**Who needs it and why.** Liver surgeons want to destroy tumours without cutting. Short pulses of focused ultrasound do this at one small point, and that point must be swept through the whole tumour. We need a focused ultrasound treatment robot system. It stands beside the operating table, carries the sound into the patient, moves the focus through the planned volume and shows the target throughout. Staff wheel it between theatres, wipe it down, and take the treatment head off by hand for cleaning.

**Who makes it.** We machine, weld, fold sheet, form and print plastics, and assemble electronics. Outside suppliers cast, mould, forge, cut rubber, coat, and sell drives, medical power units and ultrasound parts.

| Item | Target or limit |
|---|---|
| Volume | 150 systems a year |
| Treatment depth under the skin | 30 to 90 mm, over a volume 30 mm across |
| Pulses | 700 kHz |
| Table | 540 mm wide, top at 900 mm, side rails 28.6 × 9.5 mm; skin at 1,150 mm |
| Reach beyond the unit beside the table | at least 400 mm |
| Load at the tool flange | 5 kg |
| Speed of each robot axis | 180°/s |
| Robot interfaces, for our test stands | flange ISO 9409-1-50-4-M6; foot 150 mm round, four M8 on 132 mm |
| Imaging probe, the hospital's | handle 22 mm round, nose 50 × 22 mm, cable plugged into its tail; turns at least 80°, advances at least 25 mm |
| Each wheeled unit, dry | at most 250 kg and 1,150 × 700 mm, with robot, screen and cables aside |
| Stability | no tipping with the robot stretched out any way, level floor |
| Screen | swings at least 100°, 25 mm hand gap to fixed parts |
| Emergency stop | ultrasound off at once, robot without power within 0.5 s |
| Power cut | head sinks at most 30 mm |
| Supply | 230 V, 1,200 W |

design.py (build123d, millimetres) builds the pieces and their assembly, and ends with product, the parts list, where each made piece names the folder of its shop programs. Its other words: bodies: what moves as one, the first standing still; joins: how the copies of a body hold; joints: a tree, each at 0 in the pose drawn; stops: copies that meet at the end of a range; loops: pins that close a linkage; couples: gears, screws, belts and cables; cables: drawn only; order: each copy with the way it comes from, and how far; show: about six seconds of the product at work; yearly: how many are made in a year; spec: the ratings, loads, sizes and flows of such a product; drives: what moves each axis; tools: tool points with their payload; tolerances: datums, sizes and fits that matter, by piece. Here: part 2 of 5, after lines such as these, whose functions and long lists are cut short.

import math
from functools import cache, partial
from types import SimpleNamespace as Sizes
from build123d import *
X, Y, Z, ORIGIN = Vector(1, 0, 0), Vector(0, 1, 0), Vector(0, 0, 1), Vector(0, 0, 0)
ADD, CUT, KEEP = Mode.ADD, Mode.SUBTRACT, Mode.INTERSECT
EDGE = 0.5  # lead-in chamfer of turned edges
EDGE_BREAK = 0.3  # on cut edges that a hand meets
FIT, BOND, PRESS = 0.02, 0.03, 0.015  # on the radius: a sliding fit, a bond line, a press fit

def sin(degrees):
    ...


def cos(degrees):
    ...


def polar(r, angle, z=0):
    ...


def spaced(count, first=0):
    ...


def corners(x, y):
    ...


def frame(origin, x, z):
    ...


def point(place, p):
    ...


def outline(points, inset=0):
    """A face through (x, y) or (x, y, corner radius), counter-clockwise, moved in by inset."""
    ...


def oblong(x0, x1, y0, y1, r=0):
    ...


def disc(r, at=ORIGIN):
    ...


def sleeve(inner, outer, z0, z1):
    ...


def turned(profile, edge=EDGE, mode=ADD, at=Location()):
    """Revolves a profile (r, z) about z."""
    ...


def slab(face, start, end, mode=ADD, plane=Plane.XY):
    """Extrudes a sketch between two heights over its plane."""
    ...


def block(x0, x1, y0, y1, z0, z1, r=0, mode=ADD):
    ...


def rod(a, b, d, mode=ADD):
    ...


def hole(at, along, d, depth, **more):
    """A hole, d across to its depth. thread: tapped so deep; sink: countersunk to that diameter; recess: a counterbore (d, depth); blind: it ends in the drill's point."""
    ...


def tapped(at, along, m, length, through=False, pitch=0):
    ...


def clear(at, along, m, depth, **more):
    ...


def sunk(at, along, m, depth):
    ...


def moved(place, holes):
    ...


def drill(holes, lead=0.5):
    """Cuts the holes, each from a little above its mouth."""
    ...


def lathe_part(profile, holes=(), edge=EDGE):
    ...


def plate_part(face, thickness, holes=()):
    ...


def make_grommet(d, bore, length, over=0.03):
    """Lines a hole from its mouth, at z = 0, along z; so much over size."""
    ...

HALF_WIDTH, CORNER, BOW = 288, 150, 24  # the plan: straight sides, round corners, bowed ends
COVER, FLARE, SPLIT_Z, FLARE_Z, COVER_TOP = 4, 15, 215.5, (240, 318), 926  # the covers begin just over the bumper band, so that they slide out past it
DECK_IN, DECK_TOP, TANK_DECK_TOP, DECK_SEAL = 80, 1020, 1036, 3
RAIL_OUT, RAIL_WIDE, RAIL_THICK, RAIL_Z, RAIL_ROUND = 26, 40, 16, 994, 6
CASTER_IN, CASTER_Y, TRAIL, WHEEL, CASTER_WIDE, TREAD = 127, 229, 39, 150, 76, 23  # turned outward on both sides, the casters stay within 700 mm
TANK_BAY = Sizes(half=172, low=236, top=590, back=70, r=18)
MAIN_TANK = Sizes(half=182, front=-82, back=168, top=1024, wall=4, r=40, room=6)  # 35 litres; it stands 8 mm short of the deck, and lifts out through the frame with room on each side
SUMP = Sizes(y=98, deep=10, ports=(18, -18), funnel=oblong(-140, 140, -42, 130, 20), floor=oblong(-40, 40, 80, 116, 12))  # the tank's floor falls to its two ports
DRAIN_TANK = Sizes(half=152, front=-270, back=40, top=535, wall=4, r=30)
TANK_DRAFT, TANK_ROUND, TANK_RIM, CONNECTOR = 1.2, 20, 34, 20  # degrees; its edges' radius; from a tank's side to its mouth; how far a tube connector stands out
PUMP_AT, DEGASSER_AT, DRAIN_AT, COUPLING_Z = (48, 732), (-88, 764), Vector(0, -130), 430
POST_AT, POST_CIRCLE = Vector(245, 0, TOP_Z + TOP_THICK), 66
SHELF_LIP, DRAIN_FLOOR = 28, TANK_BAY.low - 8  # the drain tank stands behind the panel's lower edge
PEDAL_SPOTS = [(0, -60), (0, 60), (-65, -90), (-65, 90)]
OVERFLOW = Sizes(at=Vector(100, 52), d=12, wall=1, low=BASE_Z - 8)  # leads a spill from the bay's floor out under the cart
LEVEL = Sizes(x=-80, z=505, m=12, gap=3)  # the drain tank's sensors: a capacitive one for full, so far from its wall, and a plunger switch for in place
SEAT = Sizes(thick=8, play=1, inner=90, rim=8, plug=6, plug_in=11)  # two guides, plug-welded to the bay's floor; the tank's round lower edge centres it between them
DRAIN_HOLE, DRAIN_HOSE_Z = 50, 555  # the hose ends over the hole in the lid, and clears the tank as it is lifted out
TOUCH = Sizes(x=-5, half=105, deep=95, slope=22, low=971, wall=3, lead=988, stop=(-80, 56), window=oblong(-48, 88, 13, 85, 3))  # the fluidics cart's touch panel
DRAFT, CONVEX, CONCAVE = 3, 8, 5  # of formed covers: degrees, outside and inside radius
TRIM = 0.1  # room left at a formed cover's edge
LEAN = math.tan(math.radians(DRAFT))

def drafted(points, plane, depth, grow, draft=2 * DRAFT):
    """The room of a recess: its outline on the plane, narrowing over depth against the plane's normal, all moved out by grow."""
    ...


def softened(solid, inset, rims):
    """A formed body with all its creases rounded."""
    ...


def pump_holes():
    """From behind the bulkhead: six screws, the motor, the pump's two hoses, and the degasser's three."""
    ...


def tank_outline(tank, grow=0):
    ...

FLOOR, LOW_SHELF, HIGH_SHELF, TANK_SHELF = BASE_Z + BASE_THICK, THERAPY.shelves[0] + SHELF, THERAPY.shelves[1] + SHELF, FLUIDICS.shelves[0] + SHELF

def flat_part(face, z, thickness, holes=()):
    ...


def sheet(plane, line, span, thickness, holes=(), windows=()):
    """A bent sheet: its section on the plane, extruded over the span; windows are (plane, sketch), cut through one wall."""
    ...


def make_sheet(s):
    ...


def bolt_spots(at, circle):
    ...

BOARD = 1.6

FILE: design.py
def make_caster_fork(guarded):
    """The body between the twin wheels; the front casters have a cable guard."""
    half, r = CASTER_WIDE / 2 - TREAD - 1, WHEEL / 2
    with BuildPart() as part:
        slab(disc(r - 7, Vector(TRAIL, r)) + outline(oblong(TRAIL - r - 2, TRAIL, r, 151, 5)), -half, half, plane=Plane.XZ)
        block(TRAIL - r - 2, 26, -30, 30, 151, 154, 20)
        if guarded:
            slab(outline([(TRAIL - r, 5), (TRAIL + r, 5), (TRAIL + r - 12, 34), (TRAIL - r + 12, 34)]), -half, half, plane=Plane.XZ)
            for s in (-1, 1):
                block(TRAIL + s * 66 - 7, TRAIL + s * 66 + 7, -34, 34, 5, 20, 5)
        rod((0, 0, 111.9), (0, 0, 155), 20.1, CUT)
        rod((TRAIL, -20, r), (TRAIL, 20, r), 12.1, CUT)
    return part.part


def make_caster_wheels():
    half, r = CASTER_WIDE / 2, WHEEL / 2
    one = [(6, half - TREAD - 0.8), (14, half - TREAD - 0.8), (14, half - TREAD), (r, half - TREAD, 4), (r, half, 5), (r - 6, half), (r - 6, half - 2), (0, half - 2)]
    with BuildPart() as part:
        turned([(p[0], -p[1], *p[2:]) for p in one[::-1]] + one, 0)
    return part.part


WHEEL_DISC = [(0, 0), (WHEEL / 2 - 6.1, 0), (WHEEL / 2 - 6.1, 2), (WHEEL / 2 - 12, 3), (0, 3)]


def pedal_holes():
    return [clear((x, y, -8), Z, 6, 8) for x, y in PEDAL_SPOTS]


def make_pedals():
    """The central brake's two pedals on their bracket, under the rear end; drawn in one piece"""
    with BuildPart() as part:
        block(-78, 60, -100, 100, -8, -2 * TRIM, 8)
        block(25, 60, -95, 95, -44, -8, 6)
        for y in (-95, 5):
            slab(outline([(60, -44), (120, -40, 20), (150, -30, 2), (146, -24, 2), (60, -26)]), -y - 90, -y, plane=Plane.XZ)
        drill(pedal_holes())
    return part.part


# ------------------------------------------------------------------ the fluidics cart's own pieces
def tank_body(tank, low, inset):
    """Moulded in two halves that part at half its height, with draft toward top and bottom."""
    section, middle = oblong(-tank.half, tank.half, tank.front, tank.back, tank.r), (low + tank.top) / 2
    with BuildPart() as body:
        extrude(Plane.XY.offset(middle) * outline(section, inset), tank.top - middle - inset, both=True, taper=TANK_DRAFT)
        fillet([e for f in body.faces().filter_by(Plane.XY) for e in f.edges()], TANK_ROUND - inset)
        if tank is MAIN_TANK:
            loft([Plane.XY.offset(low + inset) * outline(SUMP.funnel, inset / 2), Plane.XY.offset(low + inset - SUMP.deep) * outline(SUMP.floor, inset / 2)], ruled=True)
    return body.part


def tank_mouth(tank, grow=0):
    """The main tank's mouth is wide enough for the treatment head, for its test shots."""
    return outline(oblong(TANK_RIM - tank.half, tank.half - TANK_RIM, tank.front + TANK_RIM, tank.back - TANK_RIM, 20), -grow)


TANK_SEAL = Sizes(wall=1.5, clip=6, skirt=32, press=0.3)


def make_tank_gasket():
    """Clips on the edge of the deck's opening. Its skirt hangs into the tank and presses sideways on the routed mouth, so it seals and sheds drips into the tank whatever height that is moulded to"""
    s, top = TANK_SEAL, TANK_DECK_TOP
    with BuildPart() as part:
        slab(tank_mouth(MAIN_TANK, s.clip), top - COVER - s.wall, top + s.wall)
        slab(tank_mouth(MAIN_TANK, s.clip + 1) - tank_mouth(MAIN_TANK), top - COVER, top, CUT)
        slab(tank_mouth(MAIN_TANK, s.press), top - s.skirt, top - COVER - s.wall)
        slab(tank_mouth(MAIN_TANK, -s.wall), top - s.skirt, top + s.wall, CUT)
    return part.part


def lid_block_places():
    """Four blocks under the tank's lid find the mouth"""
    reaches = (MAIN_TANK.back - TANK_MIDDLE, MAIN_TANK.half)
    return [Pos(0, TANK_MIDDLE, TANK_DECK_TOP + LID_HIGH - LID_PANEL.deep - COVER) * Rot(0, 0, a) * Pos(0, reaches[k % 2] - TANK_RIM - TANK_SEAL.wall - 2) * Rot(90, 0, 0) for k, a in enumerate(spaced(4))]


def tank_ports(tank):
    """The main tank's outlet and return; both lie in its sump, since the pump runs either way."""
    return [hole((x, SUMP.y, TANK_SHELF - SUMP.deep), Z, 14, tank.wall) for x in SUMP.ports] if tank is MAIN_TANK else []


TANK_CONNECTOR = [(4, -CONNECTOR), (8.5, -CONNECTOR), (8.5, -3), (11, -3), (11, 0), (7, 0), (7, MAIN_TANK.wall), (4, MAIN_TANK.wall)]


def make_tank(tank, low):
    with BuildPart() as part:
        add(tank_body(tank, low, 0))
        add(tank_body(tank, low, tank.wall), mode=CUT)
        slab(tank_mouth(tank), tank.top - 20, tank.top + 1, CUT)
        drill(tank_ports(tank))
    return part.part


def drain_lid_outline():
    """With a tongue at the front to lift it by."""
    front = DRAIN_TANK.front
    return tank_outline(DRAIN_TANK, 4) + outline([(-100, front), (-84, front - 12, 8), (84, front - 12, 8), (100, front)]) - disc(DRAIN_HOLE / 2, DRAIN_AT)


def make_drain_lid():
    return flat_part(drain_lid_outline(), DRAIN_TANK.top, 4)


def lid_spigot_outline():
    """Bonded under the drain tank's lid, which it keeps centred in the mouth"""
    return tank_mouth(DRAIN_TANK, -1) - tank_mouth(DRAIN_TANK, -13)


def make_lid_spigot():
    return flat_part(lid_spigot_outline(), DRAIN_TANK.top - 4, 4)


def drain_wall(z):
    """How far the draft has drawn the drain tank's wall in at this height."""
    return abs(z - (DRAIN_FLOOR + DRAIN_TANK.top) / 2) * math.tan(math.radians(TANK_DRAFT))


def tank_guide_outline():
    """The right one: it holds the tank's side and both corners, and leaves the way to the overflow open."""
    t, s = DRAIN_TANK, SEAT
    inset = drain_wall(DRAIN_FLOOR + TANK_ROUND) + TANK_ROUND - math.sqrt(TANK_ROUND**2 - (TANK_ROUND - s.thick) ** 2) - s.play
    return outline(oblong(s.inner, t.half + s.rim, t.front - s.rim / 2, t.back + s.rim / 2, 4)) - outline(oblong(-t.half, t.half, t.front, t.back, t.r), round(inset, 1))


def make_tank_guide():
    return flat_part(tank_guide_outline(), -SEAT.thick / 2, SEAT.thick)


LID_HIGH = 18
LID_PANEL, LID_TAB = Sizes(inset=26, deep=6, r=40, slope=35), Sizes(out=22, half=38, ramp=26)  # its sunk middle, and the tab at its right end to lift it by
TANK_MIDDLE = (MAIN_TANK.front + MAIN_TANK.back) / 2


def tank_lid_body(inset):
    x, y, p, t = MAIN_TANK.half + 10, MAIN_TANK.back - TANK_MIDDLE + 14, LID_PANEL, LID_TAB
    rim = [(-x, -y, 60), (x, -y, 60), (x, -t.half - t.ramp, 20), (x + t.out, -t.half, 26), (x + t.out, t.half, 26), (x, t.half + t.ramp, 20), (x, y, 60), (-x, y, 60)]
    lid = drafted(rim, Plane((0, TANK_MIDDLE, TANK_DECK_TOP - 10), x_dir=X, z_dir=-Z), LID_HIGH + 10, -inset, 15)
    lid = lid.fillet(CONVEX - inset, lid.faces().sort_by(Axis.Z)[-1].edges())
    mouth = Plane((0, TANK_MIDDLE, TANK_DECK_TOP + LID_HIGH + 1 - inset))
    panel = drafted(oblong(p.inset - x, x - p.inset, p.inset - y, y - p.inset, p.r), mouth, p.deep + 1 - inset * math.tan(math.radians(p.slope / 2)), inset * math.tan(math.radians(p.slope / 2)), 90 - p.slope)
    return softened((lid - panel).solid(), inset, [TANK_DECK_TOP - 10])


def make_tank_lid():
    with BuildPart() as part:
        add(tank_lid_body(0))
        add(tank_lid_body(COVER), mode=CUT)
        block(-300, 300, -300, 300, TANK_DECK_TOP - 20, TANK_DECK_TOP, mode=CUT)
    return part.part


def bay_liner():
    """Half of the wall round the drain tank; the other is the same, upside down."""
    x, y = TANK_BAY.half + 3, COVER + 3 - HALF_WIDTH
    return sheet(Plane.XY, [(-x, y), (-x, TANK_BAY.back), (-0.025, TANK_BAY.back)], (FLOOR, TANK_SHELF - SHELF_LIP - 2), 1.5, [hole((LEVEL.x, TANK_BAY.back + 1.5, LEVEL.z), -Y, LEVEL.m + 0.5, 1.5)])


def level_reach(z, gap):
    """From the liner's back to so far from the tank's wall."""
    return round(TANK_BAY.back + 1.5 - DRAIN_TANK.back + drain_wall(z) - gap, 1)


def make_level_sensor(reach, plunger=0):
    """Its collar lies on z = 0. The switch's plunger is drawn as the tank presses it in, in one piece with its barrel"""
    r = LEVEL.m / 2
    tip = [(r, reach - plunger), (r - 2, reach - plunger), (r - 2, reach, 3), (0, reach)] if plunger else [(r, reach), (0, reach)]
    return lathe_part([(0, -20), (r, -20), (r, -4), (r + 3, -4), (r + 3, 0), (r, 0), *tip], edge=0)


def plug_weld_spots():
    """Under the corners of the tank's guides; the welds fill these holes."""
    t, s = DRAIN_TANK, SEAT
    return [Vector(side * (t.half + s.rim - s.plug_in), y, DRAIN_FLOOR) for side in (-1, 1) for y in (t.front - s.rim / 2 + s.plug_in, t.back + s.rim / 2 - s.plug_in)]


def bay_floor():
    """A tray, welded tight all round: its lip stands behind the panel's lower edge, and its corners clear the liner's bends."""
    front, half = COVER + 3 - HALF_WIDTH, TANK_BAY.half + 2.8
    holes = [hole(OVERFLOW.at + Z * DRAIN_FLOOR, -Z, OVERFLOW.d + 0.2, 2), *(hole(p, -Z, SEAT.plug, 2) for p in plug_weld_spots())]
    return sheet(Plane.YZ, [(front, TANK_BAY.low), (front, DRAIN_FLOOR - 2), (TANK_BAY.back - 0.7, DRAIN_FLOOR - 2)], (-half, half), 2, holes)


def bay_lip_outline():
    """The top of the tray's lip, which the hands pass as they lift the tank out."""
    s = bay_floor()
    return outline(oblong(*s.span, s.line[0][0], s.line[0][0] + s.thickness))


def make_bay_floor():
    with BuildPart() as part:
        add(make_sheet(bay_floor()))
        chamfer(part.faces().sort_by(Axis.Z)[-1].edges(), EDGE_BREAK)
    return part.part


OVERFLOW_PIPE = sleeve(OVERFLOW.d / 2 - OVERFLOW.wall, OVERFLOW.d / 2, OVERFLOW.low, DRAIN_FLOOR - 0.5)


def pump_threads(count, at):
    return [tapped(Vector(h.at.X - at[0], 0, h.at.Z - at[1]), -Y, 4, 10) for h in pump_holes()[count]]


def make_pump():
    """A peristaltic head in front of y = 0, its gear motor behind."""
    with BuildPart() as part:
        slab(outline([(-72, -82, 25), (72, -82, 25), (72, 82, 55), (-72, 82, 55)]), 0, 66, plane=Plane.XZ)
        fillet(part.faces().sort_by(Axis.Y)[0].edges(), 8)
        rod(ORIGIN, Y * 95, 70)
        rod((0, -62, -12), (0, -67, -12), 14, CUT)
        for x in (-48, 48):  # the head's two screws
            rod((x, -63, -60), (x, -67, -60), 9, CUT)
            rod((x, -63, -60), (x, -65.5, -60), 7)
        for z in (-38, 45):
            rod((60, -35, z), (84, -35, z), 18)
        block(-18, 18, -45, -10, 80, 96, 4)
        drill(pump_threads(slice(4), PUMP_AT))
    return part.part


def make_degasser():
    with BuildPart() as part:
        slab(outline(oblong(-42, 42, -88, 88, 41)), 0, 52, plane=Plane.XZ)
        fillet(part.faces().sort_by(Axis.Y)[0].edges(), 8)
        drill(pump_threads(slice(4, 6), DEGASSER_AT))
    return part.part


TOUCH_FRONT, TOUCH_FOOT = -HALF_WIDTH - RAIL_OUT - 5, RAIL_Z + RAIL_THICK + TOUCH.wall
TOUCH_FACE = Pos(TOUCH.x, TOUCH_FRONT, TOUCH_FOOT + 9) * Rot(TOUCH.slope, 0, 0)
TOUCH_RIM = Plane(TOUCH_FACE.inverse() * Pos(0, 0, TOUCH_FOOT))


def touch_bracket():
    """Hooks over the near rail from the front; two set screws in welded nuts clamp it."""
    top, y = TOUCH_FOOT - TOUCH.wall, TOUCH_FRONT
    holes = [clear((TOUCH.x + x, RAIL_WIDE / 2 - HALF_WIDTH - RAIL_OUT, TOUCH.low), -Z, 6, TOUCH.wall) for x in (-70, 70)]
    window = Plane.XY.offset(top), outline(oblong(TOUCH.x - 94, TOUCH.x + 40, y + 48, y + 92, 8))
    return sheet(Plane.YZ, [(y + 40, TOUCH.low), (y, TOUCH.low), (y, top), (y + 109, top)], (TOUCH.x - TOUCH.half - 2, TOUCH.x + TOUCH.half + 2), TOUCH.wall, holes, [window])


def touch_body(inset):
    """In the frame of its face."""
    with BuildPart() as body:
        extrude(Plane.XY.offset(-inset) * outline(oblong(-TOUCH.half, TOUCH.half, 0, TOUCH.deep, 10), inset), -60, taper=-1.5)
        fillet(body.faces().sort_by(Axis.Z)[-1].edges(), 4 - inset)
    return body.part


def make_touch_housing():
    with BuildPart() as part:
        add(touch_body(0))
        add(touch_body(TOUCH.wall), mode=CUT)
        split(bisect_by=TOUCH_RIM, keep=Keep.TOP)
        slab(outline(TOUCH.window), -TOUCH.wall, 0, CUT)
        drill([hole((*TOUCH.stop, 0), -Z, 22.4, TOUCH.wall)])
    return part.part


# ================================================================== console
SCREEN = Sizes(wide=786, high=464, deep=42, r=14, bezel=10, face=3, lead=(-190, 130))
SCREEN_AT, SCREEN_YAW = Vector(108, -277, 1152), -16.5  # the middle of its lower front edge
CONSOLE = Pos(SCREEN_AT) * Rot(0, 0, SCREEN_YAW)
PIVOT = Sizes(d=90, high=67, spigot=50, bore=24, washer=2, cap=6, pin=8, pin_r=35, screws=37, bush=55)  # both hinges of the swing arm
DISC_SPRING = Sizes(outside=79, bore=50.5, thick=0.8, free=2.3, fitted=1.2, drawn=1.4)  # 230 N, which hardly changes as the washers wear; drawn a little into its washer
SWING_THICK, SWIVEL_Y = 24, 95
SWING_RANGE, SWIVEL_RANGE = (-1, 113), (-2, 41)  # with both hinges on their inner stops the screen stays 33 mm from the pedestal: room for a hand
SWING_Z = POST_AT.Z + PIVOT.high + PIVOT.washer
SWIVEL_AT = point(CONSOLE, (0, SWIVEL_Y, SWING_Z + SWING_THICK + PIVOT.washer + PIVOT.high - SCREEN_AT.Z))
SWING_REACH = Vector(SWIVEL_AT.X - POST_AT.X, SWIVEL_AT.Y - POST_AT.Y)
SWING_ANGLE = math.degrees(math.atan2(SWING_REACH.Y, SWING_REACH.X))
STRIP = Sizes(deep=115, thick=24, slope=28, r=70, rim=3, plate=3, floor=4, arm=250, arm_wide=60, arm_thick=5, rows=(-92, -16), lead=(-110, -22))
STRIP_AT = Pos(0, -1, -1) * Rot(STRIP.slope, 0, 0)
STOP_AT, STEER_AT, KEY_AT, PAD = (-318, -58), (108, -62), (362, -52), oblong(-48, 58, -62, -26, 8)
KNOBS_AT = [(x, -40) for x in (-255, -212, -169, 186, 229, 272, 315)] + [(-88, -68)]

# The control board hangs under the plate, its parts upward; the plugs of the encoders stand along its rear edge, the others along its front edge
CONTROL = Sizes(at=Vector(-168, -80), half=(68, 21), z=-16, screws=(63, 16), entry=2.5)
CONTROL_PLUGS = ({f"Encoder {k + 1}": (13 * k - 45.5, 1) for k in range(len(KNOBS_AT))} | {"Link": (-44, -1), "Power key": (14, -1), "Steering knob": (30, -1), "Touch pad": (46, -1)})


def post_profile():
    top = PIVOT.high + 2 * PIVOT.washer + SWING_THICK + DISC_SPRING.fitted  # the cap is screwed down hard on the spigot: the disc spring alone sets the friction
    return [(PIVOT.bore / 2, 0), (PIVOT.d / 2, 0), (PIVOT.d / 2, PIVOT.high), (PIVOT.spigot / 2 - FIT, PIVOT.high), (PIVOT.spigot / 2 - FIT, top), (PIVOT.bore / 2, top)]


def post_holes():
    top = post_profile()[-1][1]
    return ([tapped(p, Z, 8, 18) for p in bolt_spots(ORIGIN, POST_CIRCLE)] + [tapped(p, -Z, 5, 12) for p in bolt_spots(Z * top, PIVOT.screws)]
            + [hole((PIVOT.pin_r, 0, PIVOT.high), -Z, PIVOT.pin, 13.5, blind=True, reamed=True)])


def friction_washer_outline():
    return disc(PIVOT.d / 2 - 1) - disc(PIVOT.spigot / 2 + 0.3) - disc(PIVOT.pin / 2 + 0.2, X * PIVOT.pin_r)


def make_disc_spring():
    """Its inner rim lies under the cap, at z = 0."""
    s = DISC_SPRING
    return lathe_part([(s.bore / 2, -s.thick), (s.outside / 2, -s.drawn), (s.outside / 2, s.thick - s.drawn), (s.bore / 2, 0)], edge=0)


PIVOT_BUSH = sleeve(PIVOT.spigot / 2 + FIT, PIVOT.bush / 2 + 2 * PRESS, 0.2, SWING_THICK - 0.2)
PIVOT_CAP = sleeve(PIVOT.bore / 2, PIVOT.d / 2 - 1, 0, PIVOT.cap)


def pivot_cap_holes():
    return [sunk(p, -Z, 5, PIVOT.cap) for p in bolt_spots(Z * PIVOT.cap, PIVOT.screws)]


CONSOLE_LEADS = [(5, 7), (-3, 3), (-7, 3)]  # through both hinges: the offset from the axis, and the diameter


def make_cable_seal():
    """Closes the lower hinge's bore round the three cables."""
    with BuildPart() as part:
        add(make_grommet(PIVOT.bore, 0, PIVOT.cap, 0.07))
        drill([hole((0, -side, -1), Z, d, PIVOT.cap + 1) for side, d in CONSOLE_LEADS])
    return part.part


def make_pivot_post():
    return lathe_part(post_profile(), post_holes())


def make_friction_washer():
    return plate_part(friction_washer_outline(), PIVOT.washer)


def make_pivot_cap():
    return lathe_part(PIVOT_CAP, pivot_cap_holes())


def swing_outline():
    r = PIVOT.d / 2
    return outline(oblong(-r, SWING_REACH.length + r, -r, r, r))


def stop_slots():
    """Each hinge's stop pin runs in an arc: (centre, from, to) in the arm's own angles."""
    return [(ORIGIN, -SWING_ANGLE - SWING_RANGE[1], -SWING_ANGLE - SWING_RANGE[0]), (X * SWING_REACH.length, *(SCREEN_YAW - SWING_ANGLE + a for a in SWIVEL_RANGE))]


def stop_slot(centre, start, end):
    arc = Edge.make_three_point_arc(*(centre + polar(PIVOT.pin_r, a) for a in (start, (start + end) / 2, end)))
    return Face(Wire([arc]).offset_2d(PIVOT.pin / 2 + 0.05))


def make_swing_arm():
    with BuildPart() as part:
        slab(swing_outline(), 0, SWING_THICK)
        for centre, start, end in stop_slots():
            slab(disc(PIVOT.bush / 2, centre), 0, SWING_THICK, CUT)
            slab(stop_slot(centre, start, end), 0, SWING_THICK, CUT)
        chamfer(part.faces().filter_by(Plane.XY).edges(), EDGE)
    return part.part


def screen_outline(inset=0):
    return outline(oblong(-SCREEN.wide / 2, SCREEN.wide / 2, 0, SCREEN.high, SCREEN.r), inset)


def screen_screw_spots():
    """VESA 200 x 100, then the control strip's arms."""
    return [(x, SCREEN.high / 2 + z) for x, z in corners(100, 50)], [(x, z) for x in (-STRIP.arm, STRIP.arm) for z in (45, 85)]


def screen_holes(y, depth, spots):
    return [clear((x, y, z), -Y, 6, depth) for x, z in spots]


def screen_shell_holes():
    return screen_holes(SCREEN.deep, COVER, sum(screen_screw_spots(), [])) + [hole((SCREEN.lead[0], SCREEN.deep, SCREEN.lead[1]), -Y, 20, COVER)]


def screen_shell_body(inset):
    wires = [(Plane.XZ.offset(-y) * screen_outline(inset + (y - SCREEN.face) * LEAN)).outer_wire() for y in (SCREEN.face - 10, SCREEN.deep - inset)]
    body = Solid.make_loft(wires, ruled=True)
    return body.fillet(CONVEX - inset, body.faces().sort_by(Axis.Y)[-1].edges())


def make_screen_shell():
    with BuildPart() as part:
        add(screen_shell_body(0))
        add(screen_shell_body(COVER), mode=CUT)
        block(-500, 500, -20, SCREEN.face + TRIM, -20, 500, mode=CUT)
        drill(screen_shell_holes())
    return part.part


def bezel_outline():
    return screen_outline() - screen_outline(SCREEN.bezel)


def make_bezel():
    with BuildPart() as part:
        slab(bezel_outline(), 0, SCREEN.face)
        chamfer(part.faces().sort_by(Axis.Z)[-1].edges(), EDGE_BREAK)
    return part.part

def monitor_holes():
    return [tapped((x, SCREEN.deep - COVER, z), -Y, 6, 12) for x, z in sum(screen_screw_spots(), [])]


def make_monitor():
    with BuildPart() as part:
        slab(screen_outline(SCREEN.bezel + 0.3), -SCREEN.face, -0.5, plane=Plane.XZ)
        slab(screen_outline(7), -14, -SCREEN.face, plane=Plane.XZ)
        slab(outline(oblong(-300, 300, 24, SCREEN.high - 40, 10)), COVER - SCREEN.deep, -14, plane=Plane.XZ)
        drill(monitor_holes())
    return part.part


def screen_bracket():
    z = SWIVEL_AT.Z - SCREEN_AT.Z
    holes = screen_holes(SCREEN.deep + 5, 5, screen_screw_spots()[0]) + [clear(p, -Z, 8, 5) for p in bolt_spots(Vector(0, SWIVEL_Y, z + 5), POST_CIRCLE)]
    windows = [(Plane.XY.offset(z), disc(PIVOT.bore / 2, Y * SWIVEL_Y))] + [(Plane.XY.offset(z), outline([(s * 45, 141), (s * 121, 80), (s * 121, 141)][::s])) for s in (-1, 1)]
    return sheet(Plane.YZ, [(SCREEN.deep, SCREEN.high / 2 + 70), (SCREEN.deep, z), (SWIVEL_Y + PIVOT.d / 2, z)], (-120, 120), 5, holes, windows)


def strip_outline(inset=0):
    w = SCREEN.wide / 2
    return outline([(-w, -STRIP.deep, STRIP.r), (w, -STRIP.deep, STRIP.r), (w, 0, 16), (-w, 0, 16)], inset)


def strip_screw_spots():
    """Four screws draw arms, tray and plate together, by standoffs clinched into the plate"""
    return [(x, y) for x in (-STRIP.arm, STRIP.arm) for y in STRIP.rows]


def board_screw_spots():
    return [(CONTROL.at.X + x, CONTROL.at.Y + y) for x, y in corners(*CONTROL.screws)]


def standoff_holes(m, low):
    return [tapped(Z * low, Z, m, 2 * m + 1)]


def make_standoff(m, low):
    """Flush with the plate's face, z = 0."""
    r = (m + 3) / 2
    return lathe_part([(0, low), (r, low), (r, -STRIP.plate), (r + 3 * PRESS, -STRIP.plate), (r + 3 * PRESS, 0), (0, 0)], standoff_holes(m, low), 0)


def control_outline():
    (x, y) = CONTROL.half
    return outline(oblong(-x, x, -y, y, 3))


def control_holes():
    return [hole((x, y, 0), Z, 3.2, BOARD) for x, y in corners(*CONTROL.screws)]


def make_control_board():
    return plate_part(control_outline(), BOARD, control_holes())


def strip_tray_holes():
    return [clear((x, y, STRIP.floor - STRIP.thick), -Z, 4, STRIP.floor) for x, y in strip_screw_spots()] + [hole((*STRIP.lead, STRIP.floor - STRIP.thick), -Z, 14, STRIP.floor)]


def make_strip_tray():
    with BuildPart() as part:
        slab(strip_outline(), -STRIP.thick, 0)
        slab(strip_outline(STRIP.rim), -STRIP.plate, 0, CUT)
        slab(strip_outline(STRIP.rim + 5), STRIP.floor - STRIP.thick, 0, CUT)
        drill(strip_tray_holes())
    return part.part


def key_outline(grow=0):
    return outline(oblong(KEY_AT[0] - 14, KEY_AT[0] + 14, KEY_AT[1] - 9, KEY_AT[1] + 9, 9), -grow)


def strip_plate_outline():
    return strip_outline(STRIP.rim + 0.3) - outline(PAD) - key_outline() - disc(11.15, Vector(*STOP_AT))


def strip_plate_holes():
    return ([tapped((x, y, 0), -Z, 7, STRIP.plate, True, 0.75) for x, y in KNOBS_AT] + [tapped((*STEER_AT, 0), -Z, 16, STRIP.plate, True, 1)]
            + [hole((x, y, 0), -Z, d, STRIP.plate, reamed=True) for d, spots in ((7, strip_screw_spots()), (6, board_screw_spots())) for x, y in spots])


def make_strip_plate():
    with BuildPart() as part:
        slab(strip_plate_outline(), -STRIP.plate, 0)
        chamfer(part.faces().sort_by(Axis.Z)[-1].edges(), EDGE_BREAK)
        drill(strip_plate_holes())
    return part.part


def strip_arm():
    low, knee = (point(STRIP_AT, (0, y, -STRIP.thick)) for y in (-103, 0))
    rise = (SCREEN.deep - knee.Y) * math.tan(math.radians(STRIP.slope))
    holes = screen_holes(SCREEN.deep + STRIP.arm_thick, STRIP.arm_thick, [(0, z) for _, z in screen_screw_spots()[1][:2]]) + moved(STRIP_AT, [hole((0, y, -STRIP.thick), -Z, 5, STRIP.arm_thick) for y in STRIP.rows])
    return sheet(Plane.YZ, [(SCREEN.deep, 100), (SCREEN.deep, knee.Z + rise), (low.Y, low.Z)], (-STRIP.arm_wide / 2, STRIP.arm_wide / 2), STRIP.arm_thick, holes)


def make_stop_button():
    """A 22 mm mushroom button; the panel's face is z = 0."""
    with BuildPart() as part:
        turned([(0, -19), (11, -19), (11, 0), (17, 0), (17, 5), (12, 5), (12, 13), (20, 13), (20, 23, 5), (0, 25)], 0)
    return part.part


def make_panel_encoder():
    """Screws into the plate from below, whose underside is z = 0."""
    with BuildPart() as part:
        block(-7, 7, -7, 7, -9, 0, 1)
        rod(ORIGIN, Z * 4, 7)
        rod(Z * 4, Z * 17, 6)
    return part.part


KNOB = [(4, 0), (10, 0), (10, 3), (9, 5), (9, 20), (0, 20), (0, 13), (3 - PRESS, 13), (3 - PRESS, 1.5), (4, 1.5)]  # its counterbore clears the encoder's bush when it is pushed


def make_knob():
    return lathe_part(KNOB)


def make_steering_knob():
    with BuildPart() as part:
        turned([(0, -12), (8, -12), (8, 0), (26, 0), (26, 6, 2), (20, 10, 4), (19, 24, 10), (23, 36, 4), (0, 38)], 0)
    return part.part


def make_inset_control(face):
    """A key or pad that shows through its window in the plate, and is bonded under it."""
    with BuildPart() as part:
        slab(Face(face.outer_wire().offset_2d(-0.2)), -STRIP.plate, 0.5)
        slab(Face(face.outer_wire().offset_2d(4)), -STRIP.plate - 5, -STRIP.plate)
    return part.part


# ================================================================== basin
BASIN = Sizes(top=1345, rim=253, floor=1236, r=226, mouth=165, wall=3, lower=1212, seat=1231, step=5, seal=5, latches=spaced(6, -9))
# A toggle latch lies along the basin's wall, with its pin at the origin. The lever carries the hook on a crank, which stands past dead centre when it is shut.
LATCH = Sizes(z=1264, wall=-10, wide=22, sheet=2, knuckle=6, eye=4, cheek=7, crank=4.5, past=15, swing=130, reach=49, bar=3, lever=48)
CRADLE = Sizes(r=184, wide=16, high=8, pegs=spaced(3, 21))  # the support's ring under the basin
MEMBRANE = Sizes(low=1150, r=140, corner=20, wall=1.5, bead=4)


def basin_wall(z):
    return BASIN.r + (z - BASIN.floor) * (BASIN.rim - 4 - BASIN.r) / (BASIN.top - BASIN.floor)


def basin_body(upper, inset):
    """The shape that a frame of the basin is formed to; it runs on past the rim."""
    step, past = 1298, BASIN.top + 12
    if upper:
        side = [(BASIN.r, BASIN.floor, 7), (basin_wall(step), step, 6), (basin_wall(step + 8) + 4, step + 8, 9), (basin_wall(past) + 4, past)]
    else:
        side = [(basin_wall(BASIN.lower) - BASIN.step, BASIN.lower, 7), (basin_wall(BASIN.floor + 8) - BASIN.step, BASIN.floor + 8)]
    with BuildPart() as body:
        revolve(Plane.XZ * outline([(-inset, side[0][1]), *side, (-inset, side[-1][1] + inset)], inset), Axis.Z)
    return body.part


def lower_frame_holes():
    """For the pegs of the support's ring"""
    return [hole(polar(CRADLE.r, a, BASIN.lower), Z, 7, BASIN.wall + 0.5) for a in CRADLE.pegs]


def make_basin_frame(upper):
    with BuildPart() as part:
        add(basin_body(upper, 0))
        add(basin_body(upper, BASIN.wall), mode=CUT)
        rod(Z * (BASIN.top if upper else BASIN.seat), Z * 1400, 600, CUT)
        rod(Z * 1100, Z * 1300, 2 * BASIN.mouth, CUT)
        if not upper:
            drill(lower_frame_holes())
    return part.part


def membrane_profile():
    """A bowl with a flat rim, which the two frames pinch; its bead hooks over the lower frame's edge, and can't pull through. Its floor takes the head's whole rim."""
    rim, edge, r, t = BASIN.seat, BASIN.r - 2, BASIN.mouth - 3, MEMBRANE.wall
    return [(0, MEMBRANE.low), (MEMBRANE.r, MEMBRANE.low, MEMBRANE.corner), (r, BASIN.lower, 30), (r + 3, rim, 3), (edge - MEMBRANE.bead, rim), (edge - MEMBRANE.bead + 0.3, rim - MEMBRANE.bead), (edge - 0.3, rim - MEMBRANE.bead), (edge, rim + t),
            (r + 3 - 0.86 * t, rim + t, 3 + t), (r - 0.97 * t, BASIN.lower + 0.25 * t, 30 - t), (MEMBRANE.r - 0.71 * t, MEMBRANE.low + t, MEMBRANE.corner - t), (0, MEMBRANE.low + t)]


def basin_seal_outline():
    """Closed-cell foam, which the latches squeeze by 30 per cent over the lower frame's rim."""
    return disc(BASIN.r - 2) - disc(BASIN.r - 15)


def make_membrane():
    return lathe_part(membrane_profile(), edge=0)


def make_basin_seal():
    return flat_part(basin_seal_outline(), BASIN.seat + MEMBRANE.wall, BASIN.seal)


def knuckle_fork(r, wide, span):
    """The fixed half of a bought hinge about y: two cheeks, the pin, and a stop pin that stands toward -x."""
    for side in (-1, 1):
        rod(Y * side * span, Y * side * wide, 2 * r)
    rod(Y * -wide, Y * wide, 0.5 * r)
    rod(Vector(-0.62 * r, -wide), Vector(-0.62 * r, wide), 0.3 * r)


def knuckle_eye(r, span, swing):
    """The half that turns between the cheeks; the stop pin runs in its slot."""
    rod(Y * (0.1 - span), Y * (span - 0.1), 2 * r)
    rod(Y * -span, Y * span, 0.5 * r + 0.06, CUT)
    arc = Edge.make_three_point_arc(*(polar(0.62 * r, 180 + a) for a in (swing[0], sum(swing) / 2, swing[1])))
    slab(Face(Wire([arc]).offset_2d(0.15 * r + 0.02)), -span, span, CUT, Plane.XZ)


KEEPER_BOND = Sizes(under=0.1, beside=0.5)  # the glue takes up what the formed frame's free side strays
LATCH_LEAN = math.degrees(math.atan2(basin_wall(BASIN.top) - BASIN.r, BASIN.top - BASIN.floor))
LATCH_AT = Pos(basin_wall(LATCH.z), 0, LATCH.z) * Rot(0, LATCH_LEAN, 0) * Pos(-LATCH.wall, 0, 0)
LATCH_CRANK, LATCH_BAR = Vector(LATCH.crank * sin(LATCH.past), 0, LATCH.crank * cos(LATCH.past)), Z * -LATCH.reach


def latch_spot(r, z, *corner):
    """A point of the basin's section, seen from the latch's pin."""
    p = point(LATCH_AT.inverse(), (r, 0, z))
    return p.X, p.Z, *corner


def make_latch_base():
    """Bonded to the upper frame; its foot reaches down beside the membrane's bead, and centres it on the lower frame."""
    wall, face, half = LATCH.wall, LATCH.wall + LATCH.sheet, LATCH.wide / 2
    with BuildPart() as part:
        slab(outline([(wall, -34), (face, -36), (face, 12), (wall, 12)]), -half, half, plane=Plane.XZ)
        block(face, -LATCH.knuckle + 1.5, 0.1 - LATCH.eye, LATCH.eye - 0.1, -4, 4)
        knuckle_eye(LATCH.knuckle, LATCH.eye, (0, LATCH.swing))
    return part.part


def make_latch_lever():
    """Hangs down over the hook; the seal's pull holds it on its stop."""
    half, inner = LATCH.wide / 2, LATCH.knuckle + 0.2
    with BuildPart() as part:
        block(inner, inner + 1.5, -half, half, -LATCH.lever, 1)
        knuckle_fork(LATCH.knuckle, LATCH.cheek, LATCH.eye)
        for s in (-1, 1):
            block(2, inner, *sorted((s * LATCH.eye, s * LATCH.cheek)), -10, 1)
            rod(LATCH_CRANK + Y * s * LATCH.cheek, LATCH_CRANK + Y * s * half, LATCH.bar)
    return part.part


def make_latch_hook():
    """A stirrup with an eye on each of the lever's crank pins; its bar pulls on the keeper."""
    r, half = LATCH.bar / 2, LATCH.wide / 2
    eye, bar = Vector(LATCH_CRANK.X, LATCH_CRANK.Z), Vector(0, LATCH_BAR.Z)
    leg = disc(2 * r, eye) + disc(r + 0.5, bar) + outline([(-r, bar.Y), (r, bar.Y), (eye.X + r, eye.Y), (eye.X - r, eye.Y)]) - disc(r + 0.03, eye)
    with BuildPart() as part:
        rod(LATCH_BAR - Y * (half - 1), LATCH_BAR + Y * (half - 1), LATCH.bar)
        for s in (-1, 1):
            slab(leg, s * (LATCH.cheek + 0.2), s * (half - 0.2), plane=Plane.XZ)
    return part.part


def make_latch_keeper():
    """Bonded round the lower frame's edge, which it lifts from below; its lip keeps the hook's bar until the lever is open."""
    throat, z, low, t = LATCH.bar / 2 + 0.03, LATCH_BAR.Z, BASIN.lower - KEEPER_BOND.under, LATCH.sheet
    side = lambda height: basin_wall(height) - BASIN.step + KEEPER_BOND.beside
    section = [latch_spot(side(low) - 18, low - t), latch_spot(side(low) + 8, low - t), (-throat, z - 8), (-throat, z + throat, throat - 0.01), (throat, z + throat, throat - 0.01), (throat, z - 0.5), (throat + t, z - 0.5), (throat + t, z + 5, 2),
               latch_spot(side(low + 12) + t, low + 12), latch_spot(side(low + 12), low + 12), latch_spot(side(low), low, 6), latch_spot(side(low) - 18, low)]
    with BuildPart() as part:
        slab(outline(section), 1 - LATCH.cheek, LATCH.cheek - 1, plane=Plane.XZ)
    return part.part


# ================================================================== the operating table, another maker's, which carries the basin
TABLE = Sizes(x=-975, half=270, ends=(-1200, 800), frame=750, pad=795, top=900, base=(-825, 360), wheels=(-745, 312), track=212, column=-240)
SIDE_RAIL = Sizes(x=TABLE.x - TABLE.half - 25.5, thick=9.5, z=756, high=28.6)  # 1 1/8 x 3/8 inch surgical rail
SUPPORT = Sizes(d=25, x=SIDE_RAIL.x - 24, y=470, top=1184, knuckle=20, wrist=CRADLE.r + 44, clamp=SIDE_RAIL.z + 40, lift=(-10, 10), tilt=(-10, 10))


def make_table_base():
    x, y, (near, far) = TABLE.x, TABLE.column, TABLE.base
    with BuildPart() as part:
        block(x - 250, x + 250, near, far, 130, 212, 18)
        block(x - 170, x + 170, near - 50, near + 230, 130, 212, 20, CUT)
        fillet(part.faces().sort_by(Axis.Z)[-1].edges(), 12)
        for half, long, z0, z1 in ((110, 145, 212, 320), (122, 160, 320, 430), (135, 200, 430, 565)):
            block(x - half, x + half, y - long, y + long, z0, z1, 8)
        slab(outline(oblong(x - 90, x + 70, y - 235, y - 190, 20)) - outline(oblong(x - 78, x + 58, y - 223, y - 180, 10)), 490, 502)  # the column's handle
        for side in (-1, 1):
            for v in (near + 110, far - 110):
                rod((x + side * 247, v, 168), (x + side * 251, v, 168), 26, CUT)
    return part.part


def make_table_trim():
    """The dark collar at the column's foot."""
    x, y = TABLE.x, TABLE.column
    return flat_part(outline(oblong(x - 114, x + 114, y - 149, y + 149, 12)) - outline(oblong(x - 110, x + 110, y - 145, y + 145, 8)), 212, 10)


def make_table_knob():
    return lathe_part([(0, 0), (18, 0), (18, 14, 5), (0, 14)], edge=0)


def make_table_wheel_cover():
    with BuildPart() as part:
        slab((disc(55, Y * 52) - disc(52, Y * 52)) & outline(oblong(-60, -24, 40, 110)), -26, 26, plane=Plane.YZ)
    return part.part


def make_table_wheel():
    with BuildPart() as part:
        slab(disc(52, Y * 52), -34, 34, plane=Plane.YZ)
        fillet(part.edges().filter_by(GeomType.CIRCLE), 8)
        rod(Z * 90, Z * 130, 44)
    return part.part


def make_table_top():
    x, y, (near, far) = TABLE.x, TABLE.column, TABLE.ends
    with BuildPart() as part:
        block(x - TABLE.half, x + TABLE.half, near, far, TABLE.frame, TABLE.top, 50)
        fillet(part.faces().sort_by(Axis.Z)[-1].edges(), 30)
        block(x - 148, x + 148, y - 215, y + 215, 565, TABLE.frame, 10)
    return part.part


def make_side_rail():
    with BuildPart() as part:
        block(SIDE_RAIL.x, SIDE_RAIL.x + SIDE_RAIL.thick, -300, 700, SIDE_RAIL.z, SIDE_RAIL.z + SIDE_RAIL.high)
        for y in (-250, 200, 650):
            rod((SIDE_RAIL.x + 1, y, SIDE_RAIL.z + 14), (TABLE.x - TABLE.half, y, SIDE_RAIL.z + 14), 16)
    return part.part


def make_support_post():
    """Stands in the rail clamp, on its collar; z = 0 is the pin of its head."""
    s, seat = SUPPORT, SUPPORT.clamp - SUPPORT.top
    with BuildPart() as part:
        turned([(0, seat - 56), (s.d / 2 - FIT, seat - 56), (s.d / 2 - FIT, seat), (20, seat), (20, seat + 14), (s.d / 2, seat + 14), (s.d / 2, -34), (0, -34)])
        block(-14, 14, -20, 20, -36, -s.knuckle - 2)
        for y0, y1 in ((-20, -11), (11, 20)):
            block(-14, 14, y0, y1, -30, -s.knuckle / 2)
        knuckle_fork(s.knuckle, 20, 11)
    return part.part


def make_support_boom(length):
    """Along x, from the post's pin to that of the ring."""
    s = SUPPORT
    with BuildPart() as part:
        rod(X * (s.knuckle - 4), X * (length - s.knuckle + 4), 21)
        knuckle_eye(s.knuckle, 11, s.lift)
        add(make_boom_eye().moved(Pos(length, 0) * Rot(0, 0, 180)))
    return part.part


def make_boom_eye():
    with BuildPart() as part:
        knuckle_eye(SUPPORT.knuckle, 11, SUPPORT.tilt)
    return part.part


def make_support_ring(angle):
    """The basin stands on it, over three pegs. The basin's middle lies toward -x of its pin, and x points at angle."""
    s, top = SUPPORT, BASIN.lower - TRIM - SUPPORT.top
    with BuildPart() as part:
        turned(sleeve(CRADLE.r - CRADLE.wide / 2, CRADLE.r + CRADLE.wide / 2, top - CRADLE.high, top), at=Pos(-s.wrist, 0))
        for peg in CRADLE.pegs:
            rod(*(polar(CRADLE.r, peg - angle, top + z) - X * s.wrist for z in (-1, 8)), 6)
        block(CRADLE.r - 6 - s.wrist, -s.knuckle - 16, -20, 20, -10, top - 1)
        for y0, y1 in ((-20, -11), (11, 20)):
            block(CRADLE.r - s.wrist, -0.85 * s.knuckle, y0, y1, -10, 10)
        knuckle_fork(s.knuckle, 20, 11)
    return part.part


RAIL_JAW = Sizes(low=12, back=10, hook=5, play=0.2)  # under the rail, behind it, and how far each hook reaches over the rail's back


def make_rail_clamp():
    """A C that hooks behind both edges of the rail, so that it can't roll off, loose or tight; it slides on from the rail's end, past the standoffs.
    One hand screw draws the hooks onto the rail, another grips the post. Both are drawn tight"""
    x, y, z, rail, jaw = SUPPORT.x, SUPPORT.y, SIDE_RAIL.z, SIDE_RAIL, RAIL_JAW
    with BuildPart() as part:
        block(x - 24, rail.x + rail.thick + jaw.back, y - 45, y + 26, z - jaw.low, SUPPORT.clamp, 5)
        block(rail.x - jaw.play, rail.x + rail.thick, y - 50, y + 30, z - jaw.play, z + rail.high, mode=CUT)
        block(rail.x, rail.x + rail.thick + jaw.back + 1, y - 50, y + 30, z + jaw.hook, z + rail.high - jaw.hook, mode=CUT)
        rod((x, y, z - jaw.low), (x, y, SUPPORT.clamp), SUPPORT.d, CUT)
        for v, tip in ((y, x - 24), (y - 32, rail.x)):
            rod((tip, v, z + 14), (x - 40, v, z + 14), 10)
            rod((x - 40, v, z + 14), (x - 56, v, z + 14), 30)
    return part.part


# ================================================================== the arm
# A joint has its axis on z and its output face at z = 0. The housing's branch, along x, takes the next output flange or tube.
BIG = Sizes(name="Arm", r=58, branch=56, wall=6, centre=64, reach=74, top=139, spigot=50, plug=13, m=4, count=8, ring=46,
            gear=55, fixed=51, output=38.5, spline=42.5, flex=32, race=34, z_spline=6, z_race=16, z_brim=36, z_carrier=39, z_seat=44,
            stator=38, rotor=23, z_stator=(52, 84), shaft=12.5, hollow=10.5, tube=(8.5, 10), bearing=("6805", 18.5, 7, 14.4), z_bearing=41,
            z_cap=85, cap=10, star=27, pin=4, coil=11, pillar=33, board=48, lengths=(35, 25, 12), size=25, grams=(1310, 520, 190), rated=87, peak=150, amps=15, slip=2.5,
            plugs={"tube": (-3, 37, 270), "branch": (27, 0, 0), "motor": (-25, -30, 50), "brake": (-31, 23, 55)}, leads=(6, 1.5), way=7, key=10, boss=5, fit=0.05, press=0.025, band=54.8, seal=(17.5, 4),
            spring=Sizes(wide=2.2, thick=0.4, turns=2, free=3.7, newtons=175))
SMALL = Sizes(name="Wrist", r=38, branch=36, wall=4.5, centre=52, reach=48, top=106, spigot=31.5, plug=9, m=3, count=6, ring=28.5,
              gear=35, fixed=32, output=22, spline=25, flex=18, race=19, z_spline=5, z_race=11, z_brim=26, z_carrier=28.5, z_seat=32.5,
              stator=25, rotor=14.5, z_stator=(38, 54), shaft=7.5, hollow=5.5, tube=(4, 5), bearing=("6802", 12, 5, 8.95), z_bearing=30,
              z_cap=55, cap=9, star=17, pin=3, coil=8, pillar=22, board=32.5, lengths=(30, 20, 10), size=14, grams=(330, 120, 45), rated=14, peak=28, amps=3.2, slip=0.5,
              plugs={"tube": (-2.5, 24.6, 270), "branch": (17.5, 0, 0), "motor": (-17, -20.2, 50), "brake": (20.5, 15, 90)}, leads=(3, 1.1), way=5, key=8, boss=4.3, fit=0.03, press=PRESS, band=35.2, seal=(10.5, 3),
              spring=Sizes(wide=1.6, thick=0.18, turns=3, free=3.6, newtons=64))
PLUG_DEEP, PLUG_HIGH, PLUG_ENTRY = 10.4, 22, 18  # a board's keyed terminal plugs, mated; plugs: their middle, and the way that their side entries face
KEY, KEY_PLAY, PIN_SUNK = 4, 0.03, 0.3  # a dowel in each socket runs into a slot in the spigot, and clocks it
RATIO, SPEED = 101, 180
FACE_GAP, STOCK, LID_WALL = 2.6, 2.5, 2.5  # output face to housing; machining stock of the castings
SEAT_RING, LOW_PILLAR, HIGH_PILLAR = 14, 12, 20
LID_FOAM, LID_GAP = 2, 1.4  # a lid squeezes its gasket by 30 per cent
# Two lip seals keep the gear's grease from motor and encoders: one in the wave generator on the cable tube, one in the carrier's nose on the shaft (seal: its seat's radius, and its width). The gear's flat joints take flange sealant.
TUBE_SEAL, LIP = 3, 0.2  # the first one's width; how far a lip is drawn into its shaft
RING_FIT = 0.005  # the front bearing's seat is K7; the rear one slides in H7
WAVE = Sizes(waves=4, fitted=2, drawn=2.2, play=0.2)  # a nested wave spring behind the rear bearing holds the rotor on the front one against the wave generator's thrust; drawn a little into its ring
SHOULDER_HEIGHT, UPPER_ARM, FOREARM, ELBOW_OFFSET, WRIST_STRETCH = 162.5, 425, 392, 67, 26
UPPER_TUBE, FORE_TUBE, TUBE_SEAT, COLLAR, ELBOW_REACH = (35, 39.5), (27, 32), 24, 32, 96
SHOULDER_ANGLE, FOREARM_ANGLE = 60, -14
ISO_9409 = Sizes(d=63, circle=50, recess=31.5, pin=6)  # ISO 9409-1-50-4-M6
ADAPTER_END, SENSOR_END = -16, -36
SENSOR_PILOT = Sizes(r=9, high=2, pin=3, pin_r=25)  # on both faces of the force sensor
SENSOR_WAY = hole(Z * -(SMALL.plug + 0.5), -Z, 12, 4)  # the bus cable's way to the force sensor


def cap_top(j):
    return j.z_cap + j.cap + 2


def board_z(j):
    return cap_top(j) + LOW_PILLAR


def rim_plane(j):
    """The slanted seam between housing and lid."""
    return Plane((0, 0, j.centre + 5 + j.branch / 2), x_dir=Y, z_dir=(-j.branch, 0, 2 * j.r))


def socket_frame(j):
    return frame((j.reach, 0, j.centre), Z, X)


def radial(j, r, z):
    return [(polar(r, a, z), -polar(1, a)) for a in spaced(j.count, 180 / j.count)]


def socket_screws(j):
    """In a socket's own frame: the countersunk screws round it."""
    return [sunk(at, way, j.m, j.branch - j.spigot + 0.3) for at, way in radial(j, j.branch, -j.plug / 2)]


def spigot_threads(j, wall):
    return [tapped(at, way, j.m, wall + 0.2, True) for at, way in radial(j, j.spigot - j.fit, -j.plug / 2)]


def key_pin(outer, inner, z, angle=0):
    return hole(polar(outer, angle, z), -polar(1, angle), KEY, outer - inner + 0.3, reamed=True)


def socket_pin(j):
    return key_pin(j.branch, j.spigot, -j.plug / 2)


def spigot_slot(j):
    """Seen from the spigot's end, and its depth."""
    half = (KEY + KEY_PLAY) / 2
    return outline(oblong(j.spigot - 10, j.spigot + 3, -half, half, 1.9)), (j.plug + KEY) / 2 + 0.3


def tube_slot(end, pin):
    """Seen from the side, in (y, z): from beyond a tube's end to just past the dowel."""
    half, way = (KEY + KEY_PLAY) / 2, math.copysign(1, pin - end)
    return outline(oblong(-half, half, *sorted((end - 3 * way, pin + (KEY / 2 + 0.5) * way)), 1.9))


def seat_room(r, depth):
    """A socket's bore with its lead-in, from the mouth at z = 0 downward."""
    return [(0, -depth), (r, -depth), (r, -EDGE), (r + EDGE, 0), (0, 0)]


def circle_of(j, r, z):
    return [polar(r, a, z) for a in spaced(j.count)]


@cache
def tee(name):
    """The outside of a housing, longer than it ends."""
    j = BIG if name == "Arm" else SMALL
    with BuildPart() as body:
        rod(Z * -10, Z * (j.top + 10), 2 * j.r)
        extrude(Plane((0, 0, j.centre), x_dir=Y, z_dir=X) * disc(j.branch), j.reach + 10)
        fillet([e for e in body.edges() if e.geom_type == GeomType.BSPLINE], 4)
    return body.part


def housing_room(j, past=12):
    """What the core leaves hollow."""
    barrel = j.z_seat + SEAT_RING
    with BuildPart() as room:
        rod((0, 0, j.centre), (j.reach + past, 0, j.centre), 2 * (j.spigot - STOCK))
        rod(ORIGIN, Z * barrel, 2 * j.r - 1, CUT)
        turned([(0, -past), (j.gear - STOCK, -past), (j.gear - STOCK, j.z_seat - STOCK, 2.5), (j.ring - STOCK, j.z_seat - STOCK), (j.ring - STOCK, barrel), (j.r - j.wall, barrel, 2.5), (j.r - j.wall, j.top + past), (0, j.top + past)], 0)
    return room.part


def housing_bore(j):
    """The gear's seat, from its mouth inward."""
    r = j.gear + j.fit
    return [(r + EDGE, FACE_GAP), (r, FACE_GAP + EDGE), (r, j.z_seat), (j.ring, j.z_seat), (j.ring, j.z_seat + SEAT_RING + 1)]


def housing_holes(j):
    return [tapped(p, Z, j.m, 9.5) for p in circle_of(j, j.fixed, j.z_seat)] + moved(socket_frame(j), socket_screws(j) + [socket_pin(j)])


def make_housing(j):
    with BuildPart() as part:
        add(tee(j.name))
        block(-j.r - 1, j.reach, -j.r - 1, j.r + 1, FACE_GAP, j.top, mode=KEEP)
        split(bisect_by=rim_plane(j), keep=Keep.BOTTOM)
        add(housing_room(j), mode=CUT)
        turned([(0, FACE_GAP), *housing_bore(j), (0, housing_bore(j)[-1][1])], 0, CUT)
        turned(seat_room(j.spigot, j.plug + 0.5), 0, CUT, socket_frame(j))
        drill(housing_holes(j))
    return part.part


def pillar_spots(j, z):
    return [polar(j.pillar, a, z) for a in spaced(3, 60)]


def lid_seat(j):
    return board_z(j) + BOARD + HIGH_PILLAR


def lid_holes(j):
    return [clear(p, -Z, 3, j.top - lid_seat(j), recess=(6.2, j.top - lid_seat(j) - LID_WALL)) for p in pillar_spots(j, j.top)]


def lid_crown(j, inset):
    """The moulded lid's outside, or with an inset its inside; the side has 0.7 degrees of draft."""
    r = j.r - inset
    side = r - (j.top - j.centre) * sin(0.7)
    return [(0, j.centre), (r, j.centre), (side, j.top - 6 - 0.5 * inset, 8 - inset), (j.r - 7.5 - 0.4 * inset, j.top - inset, 5 - inset), (0, j.top - inset)]


def lid_pin(j):
    """The room of a screw in its boss."""
    low, floor = lid_seat(j), lid_seat(j) + LID_WALL
    return [(0, low), (1.7, low), (1.75, floor), (3.05, floor), (3.2, j.top), (0, j.top)]


def lid_rim(j):
    return rim_plane(j).offset(LID_GAP)


def make_lid(j):
    with BuildPart() as part:
        turned(lid_crown(j, 0), 0)
        turned(lid_crown(j, LID_WALL), 0, CUT)
        split(bisect_by=lid_rim(j), keep=Keep.TOP)
        for p in pillar_spots(j, 0):
            turned([(0, lid_seat(j)), (j.boss - 0.1, lid_seat(j)), (j.boss + 0.1, j.top - 1), (0, j.top - 1)], 0, at=Pos(p))
            turned(lid_pin(j), 0, CUT, Pos(p))
    return part.part


def lid_gasket_outline(j):
    stretch = 1 / rim_plane(j).z_dir.Z
    return Face(Wire([Edge.make_ellipse(r, r * stretch) for r in [j.r - 0.3]])) - Face(Wire([Edge.make_ellipse(j.r - j.wall + 0.5, (j.r - j.wall + 0.5) * stretch)]))


def make_lid_gasket(j):
    return plate_part(lid_gasket_outline(j), LID_FOAM)


def web(stretch):
    """How much thicker the floor of a long flange is."""
    return 15 if stretch else 0


def tube_seat(j):
    return j.tube[1] - 0.2


def output_profile(j, stretch=0):
    """The output flange: a hollow spigot for the next link, a pilot for the circular spline, and a seat with a floor for the cable tube."""
    inner, tube = j.spigot - j.m - 3 + (j is SMALL) * 0.3, tube_seat(j) - j.press
    side = [(j.branch, -stretch), (j.branch, 0), (j.branch - 3, 0)] if stretch else [(j.branch - 3, 0)]
    return [(inner, -stretch - j.plug), (j.spigot - j.fit, -stretch - j.plug), (j.spigot - j.fit, -stretch), *side, (j.branch - 3, 2), (j.spline + 3, 2), (j.spline + 3, j.z_spline + 2),
            (j.spline + FIT, j.z_spline + 2), (j.spline + FIT, j.z_spline), (tube, j.z_spline), (tube, 1), (j.tube[0], 1), (j.tube[0], -web(stretch)), (inner, -web(stretch))]


def output_holes(j, stretch=0):
    return [clear(p, Z, j.m, j.z_spline + web(stretch)) for p in circle_of(j, j.output, -web(stretch))] + moved(Pos(0, 0, -stretch), spigot_threads(j, j.m + 3))


def make_output_flange(j, stretch=0):
    slot, depth = spigot_slot(j)
    with BuildPart() as part:
        turned(output_profile(j, stretch))
        slab(slot, -stretch - j.plug, depth - stretch - j.plug, CUT)
        drill(output_holes(j, stretch))
    return part.part


def wear_ring_profile(j):
    return sleeve(j.branch - 2.9, j.branch, 0, FACE_GAP - 0.1)


def band_profile(j):
    """Two per cent under size, so that it grips the socket."""
    return sleeve(j.band, j.r, 0.5 - j.plug, FACE_GAP - 0.2)


RING_Z = (4, 7, 9.5, 11.5)  # over the board's underside: the output ring's face, its set screw, the tube's end, the ring's mouth


def cable_tube_profile(j, stock=0):
    """Pressed into the output flange by its turned end; the rest is ground for the lip seal, the board's bush and the encoder's ring, and has a lead-in for them."""
    (inner, outer), step, top = j.tube, j.z_spline + 0.5, board_z(j) + RING_Z[2]
    return [(inner, 1), (tube_seat(j), 1), (tube_seat(j), step), (outer + stock, step + 0.5 + 2.5 * stock), (outer + stock, top - 0.8 - 2 * stock), (outer - 0.4, top), (inner, top)]


def make_lip_seal(shaft, seat, width):
    """By radii; it is open toward the grease, at z = 0."""
    lip, wall = shaft - LIP, 0.3 * (seat - shaft)
    return lathe_part([(lip, 0.8), (lip + wall, 0.5), (shaft + 1.5 * wall, width - 1), (seat - wall, width - 1), (seat - wall, 0), (seat + 0.1, 0), (seat + 0.1, width), (shaft + 0.5 * wall, width)], edge=0)


def make_wear_ring(j):
    return lathe_part(wear_ring_profile(j), edge=0)


def make_seal_band(j):
    return lathe_part(band_profile(j), edge=0)


def make_cable_tube(j):
    return lathe_part(cable_tube_profile(j), edge=0.2)


# The strain wave gear: the flexspline's brim stands still with the outer race, and the circular spline is the output. Teeth and rollers are not drawn
def gear_holes(j, r, z0, z1):
    return [clear(p, Z, j.m, z1 - z0) for p in circle_of(j, r, z0)]


def inner_race_holes(j):
    return [tapped(p, Z, j.m, 2.5 * (j.m + 1)) for p in circle_of(j, j.output, j.z_race)]


def make_circular_spline(j):
    return lathe_part(sleeve(j.flex + 0.1, j.spline, j.z_spline, j.z_race), gear_holes(j, j.output, j.z_spline, j.z_race))


def make_inner_race(j):
    return lathe_part(sleeve(j.race, j.spline + 1, j.z_race, j.z_brim - 1), inner_race_holes(j))


def make_outer_race(j):
    return lathe_part(sleeve(j.spline + 1.05, j.gear, j.z_race, j.z_brim), gear_holes(j, j.fixed, j.z_race, j.z_brim))


def make_flexspline(j):
    inner = j.flex - 0.8
    hat = [(inner, j.z_spline + 1), (j.flex, j.z_spline + 1), (j.flex, j.z_brim + 1), (j.spline + 2, j.z_brim + 1), (j.spline + 2, j.z_brim), (j.gear, j.z_brim), (j.gear, j.z_carrier), (j.spline + 2, j.z_carrier), (j.spline + 2, j.z_brim + 1.8), (inner, j.z_brim + 1.8)]
    return lathe_part(hat, gear_holes(j, j.fixed, j.z_brim, j.z_carrier), 0)


def make_wave_generator(j):
    bore, low = j.shaft - 0.5, j.z_spline + 1
    return lathe_part([(bore, low), (j.flex - 0.85, low), (j.flex - 0.85, j.z_race), (bore + 4, j.z_race), (bore + 4, j.z_race + 6), (bore, j.z_race + 6)])


def carrier_profile(j):
    """Holds the stator, the front bearing and, in its nose, the shaft's seal; it centres the rear cap."""
    seat, top, wall = j.bearing[1] - RING_FIT, j.z_cap + j.cap, j.stator + 3
    bore, nose = j.seal[0], j.z_carrier - j.seal[1] - EDGE
    return [(seat - 2, j.z_carrier), (bore, j.z_carrier), (bore, nose), (bore + 3.5, nose), (bore + 3.5, j.z_carrier), (j.gear, j.z_carrier), (j.gear, j.z_seat), (wall, j.z_seat), (wall, top), (j.stator + BOND, top), (j.stator + BOND, j.z_stator[0]), (j.stator - 1.5, j.z_stator[0]),
            (j.stator - 1.5, j.z_bearing + j.bearing[2]), (seat, j.z_bearing + j.bearing[2]), (seat, j.z_bearing), (seat - 2, j.z_bearing)]


def cap_screw_ways(j, r):
    return [(polar(r, a, j.z_cap + j.cap / 2), -polar(1, a)) for a in spaced(3)]


def carrier_holes(j):
    return gear_holes(j, j.fixed, j.z_carrier, j.z_seat) + [sunk(at, way, 3, 3.2) for at, way in cap_screw_ways(j, j.stator + 3)]


def make_motor_carrier(j):
    return lathe_part(carrier_profile(j), carrier_holes(j))


def spring_seat(j):
    return j.z_cap + j.bearing[2] + WAVE.fitted


def make_wave_spring(j):
    """Its crests lie under the cap's floor, at z = 0. The nested turns are drawn as one"""
    s, outer = j.spring, j.bearing[1] - WAVE.play
    thick = s.turns * s.thick
    height = lambda angle: (WAVE.drawn - thick) * (cos(WAVE.waves * angle) - 1) / 2
    rims = [Edge.make_spline([polar(r, a, height(a)) for a in spaced(12 * WAVE.waves)], periodic=True) for r in (outer - s.wide, outer)]
    with BuildPart() as part:
        add(Solid.extrude(Face.make_surface_from_curves(*rims), Z * -thick))
    return part.part


def cap_profile(j):
    seat, floor = j.bearing[1] + RING_FIT, spring_seat(j)
    return [(seat, j.z_cap), (j.stator, j.z_cap), (j.stator, j.z_cap + j.cap), (j.stator + 3, j.z_cap + j.cap), (j.stator + 3, cap_top(j)), (seat - 2, cap_top(j)), (seat - 2, floor), (seat, floor)]


BRAKE_AT, LEAD_AT = Rot(0, 0, 120), 270


def brake_spots(j, z):
    return [point(BRAKE_AT, (j.star + 3.7, s * (j.coil / 2 + 3.5), z)) for s in (-1, 1)]


def brake_axis(j, z):
    return point(BRAKE_AT, (j.star - j.pin / 2, 0, z))


def lead_spot(j, z):
    """Where the motor's leads rise to the board; they end in ferrules, and pass one by one."""
    return polar(j.stator - 5, LEAD_AT, z)


def lead_hole(j):
    return hole(lead_spot(j, cap_top(j)), -Z, j.way, j.cap + 2)


def cap_holes(j):
    top = cap_top(j)
    return ([tapped(p, -Z, 3, j.cap + 2, True) for p in pillar_spots(j, top)] + [tapped(p, -Z, 3, j.cap + 2, True) for p in brake_spots(j, top)]
            + [lead_hole(j)] + [tapped(at, way, 3, 6.5) for at, way in cap_screw_ways(j, j.stator)])


def make_bearing_cap(j):
    return lathe_part(cap_profile(j), cap_holes(j))


CODE_GAP = 2.5  # from the code disc to the board


def shaft_profile(j, stock=0):
    """Hollow; bearings, wave generator, slip ring and code disc are pressed on ground seats; the rotor is bonded with retaining compound."""
    end = j.shaft - 0.5 + stock
    tip, seat, middle, front, rear = j.shaft - 0.5 + j.press + stock, j.shaft + 0.005 + stock, j.shaft + 1.4, j.z_bearing + j.bearing[2], j.z_cap
    low, star, top = j.z_spline + 1.2 + TUBE_SEAL, cap_top(j) + 1, board_z(j) - CODE_GAP
    return [(j.hollow, low), (tip, low), (tip, j.z_race + 6), (seat, j.z_race + 6), (seat, front), (middle, front), (middle, rear), (seat, rear), (seat, star), (end, star), (end, top), (j.hollow, top)]


def make_rotor_shaft(j):
    return lathe_part(shaft_profile(j), edge=0.3)


def make_stator(j):
    (z0, z1), turns = j.z_stator, 0.75 * j.m
    bore = j.rotor + 0.5
    return lathe_part([(bore + 1, z0 - 2), (j.stator - 2.5, z0 - 2), (j.stator - 2.5, z0), (j.stator, z0), (j.stator, z1 - turns), (j.stator - 2, z1 - turns), (j.stator - 2, z1), (bore + 1, z1), (bore + 1, z1 - turns), (bore, z1 - turns), (bore, z0), (bore + 1, z0)])


def make_rotor(j):
    return lathe_part(sleeve(j.shaft + 1.4 + BOND, j.rotor, j.z_stator[0], j.z_stator[1] - 0.75 * j.m))


def make_bearing_ring(j, outer):
    _, outside, width, inner = j.bearing
    return lathe_part(sleeve(inner + 0.05, outside, 0, width) if outer else sleeve(j.shaft, inner, 0, width), edge=0.3)


STAR, STAR_Z, PIN_LIFT = 4, 1.3, 1  # its thickness, its height over the bearing cap, and its room under the brake's lifted pin


def star_outline(j):
    """Four spokes with radial flanks, which the brake's pin meets squarely."""
    face = disc(j.shaft + 4) + [outline([(0, 0), *(tuple(polar(j.star, a + turn))[:2] for turn in (-9, 9))]) for a in spaced(4)]
    return face.faces()[0].fillet_2d(1, face.vertices())


def star_holes(j):
    return [hole(Z * STAR, -Z, 2 * j.shaft, STAR, reamed=True)]


def make_star_wheel(j):
    return plate_part(star_outline(j), STAR, star_holes(j))


def make_slip_ring(j):
    """A flanged tolerance ring between shaft and star wheel: it holds the load, and slips before pin or gear are overloaded. Its waves aren't drawn"""
    inner, outer, z = j.shaft - 0.5 - PRESS, j.shaft + PRESS, cap_top(j)
    return lathe_part([(inner, z + 1), (outer + 1.5, z + 1), (outer + 1.5, z + STAR_Z), (outer, z + STAR_Z), (outer, z + STAR_Z + STAR), (inner, z + STAR_Z + STAR)], edge=0)

def brake_holes(j):
    return [clear(p, -Z, 3, 1.5) for p in brake_spots(j, cap_top(j) + 1.5)]
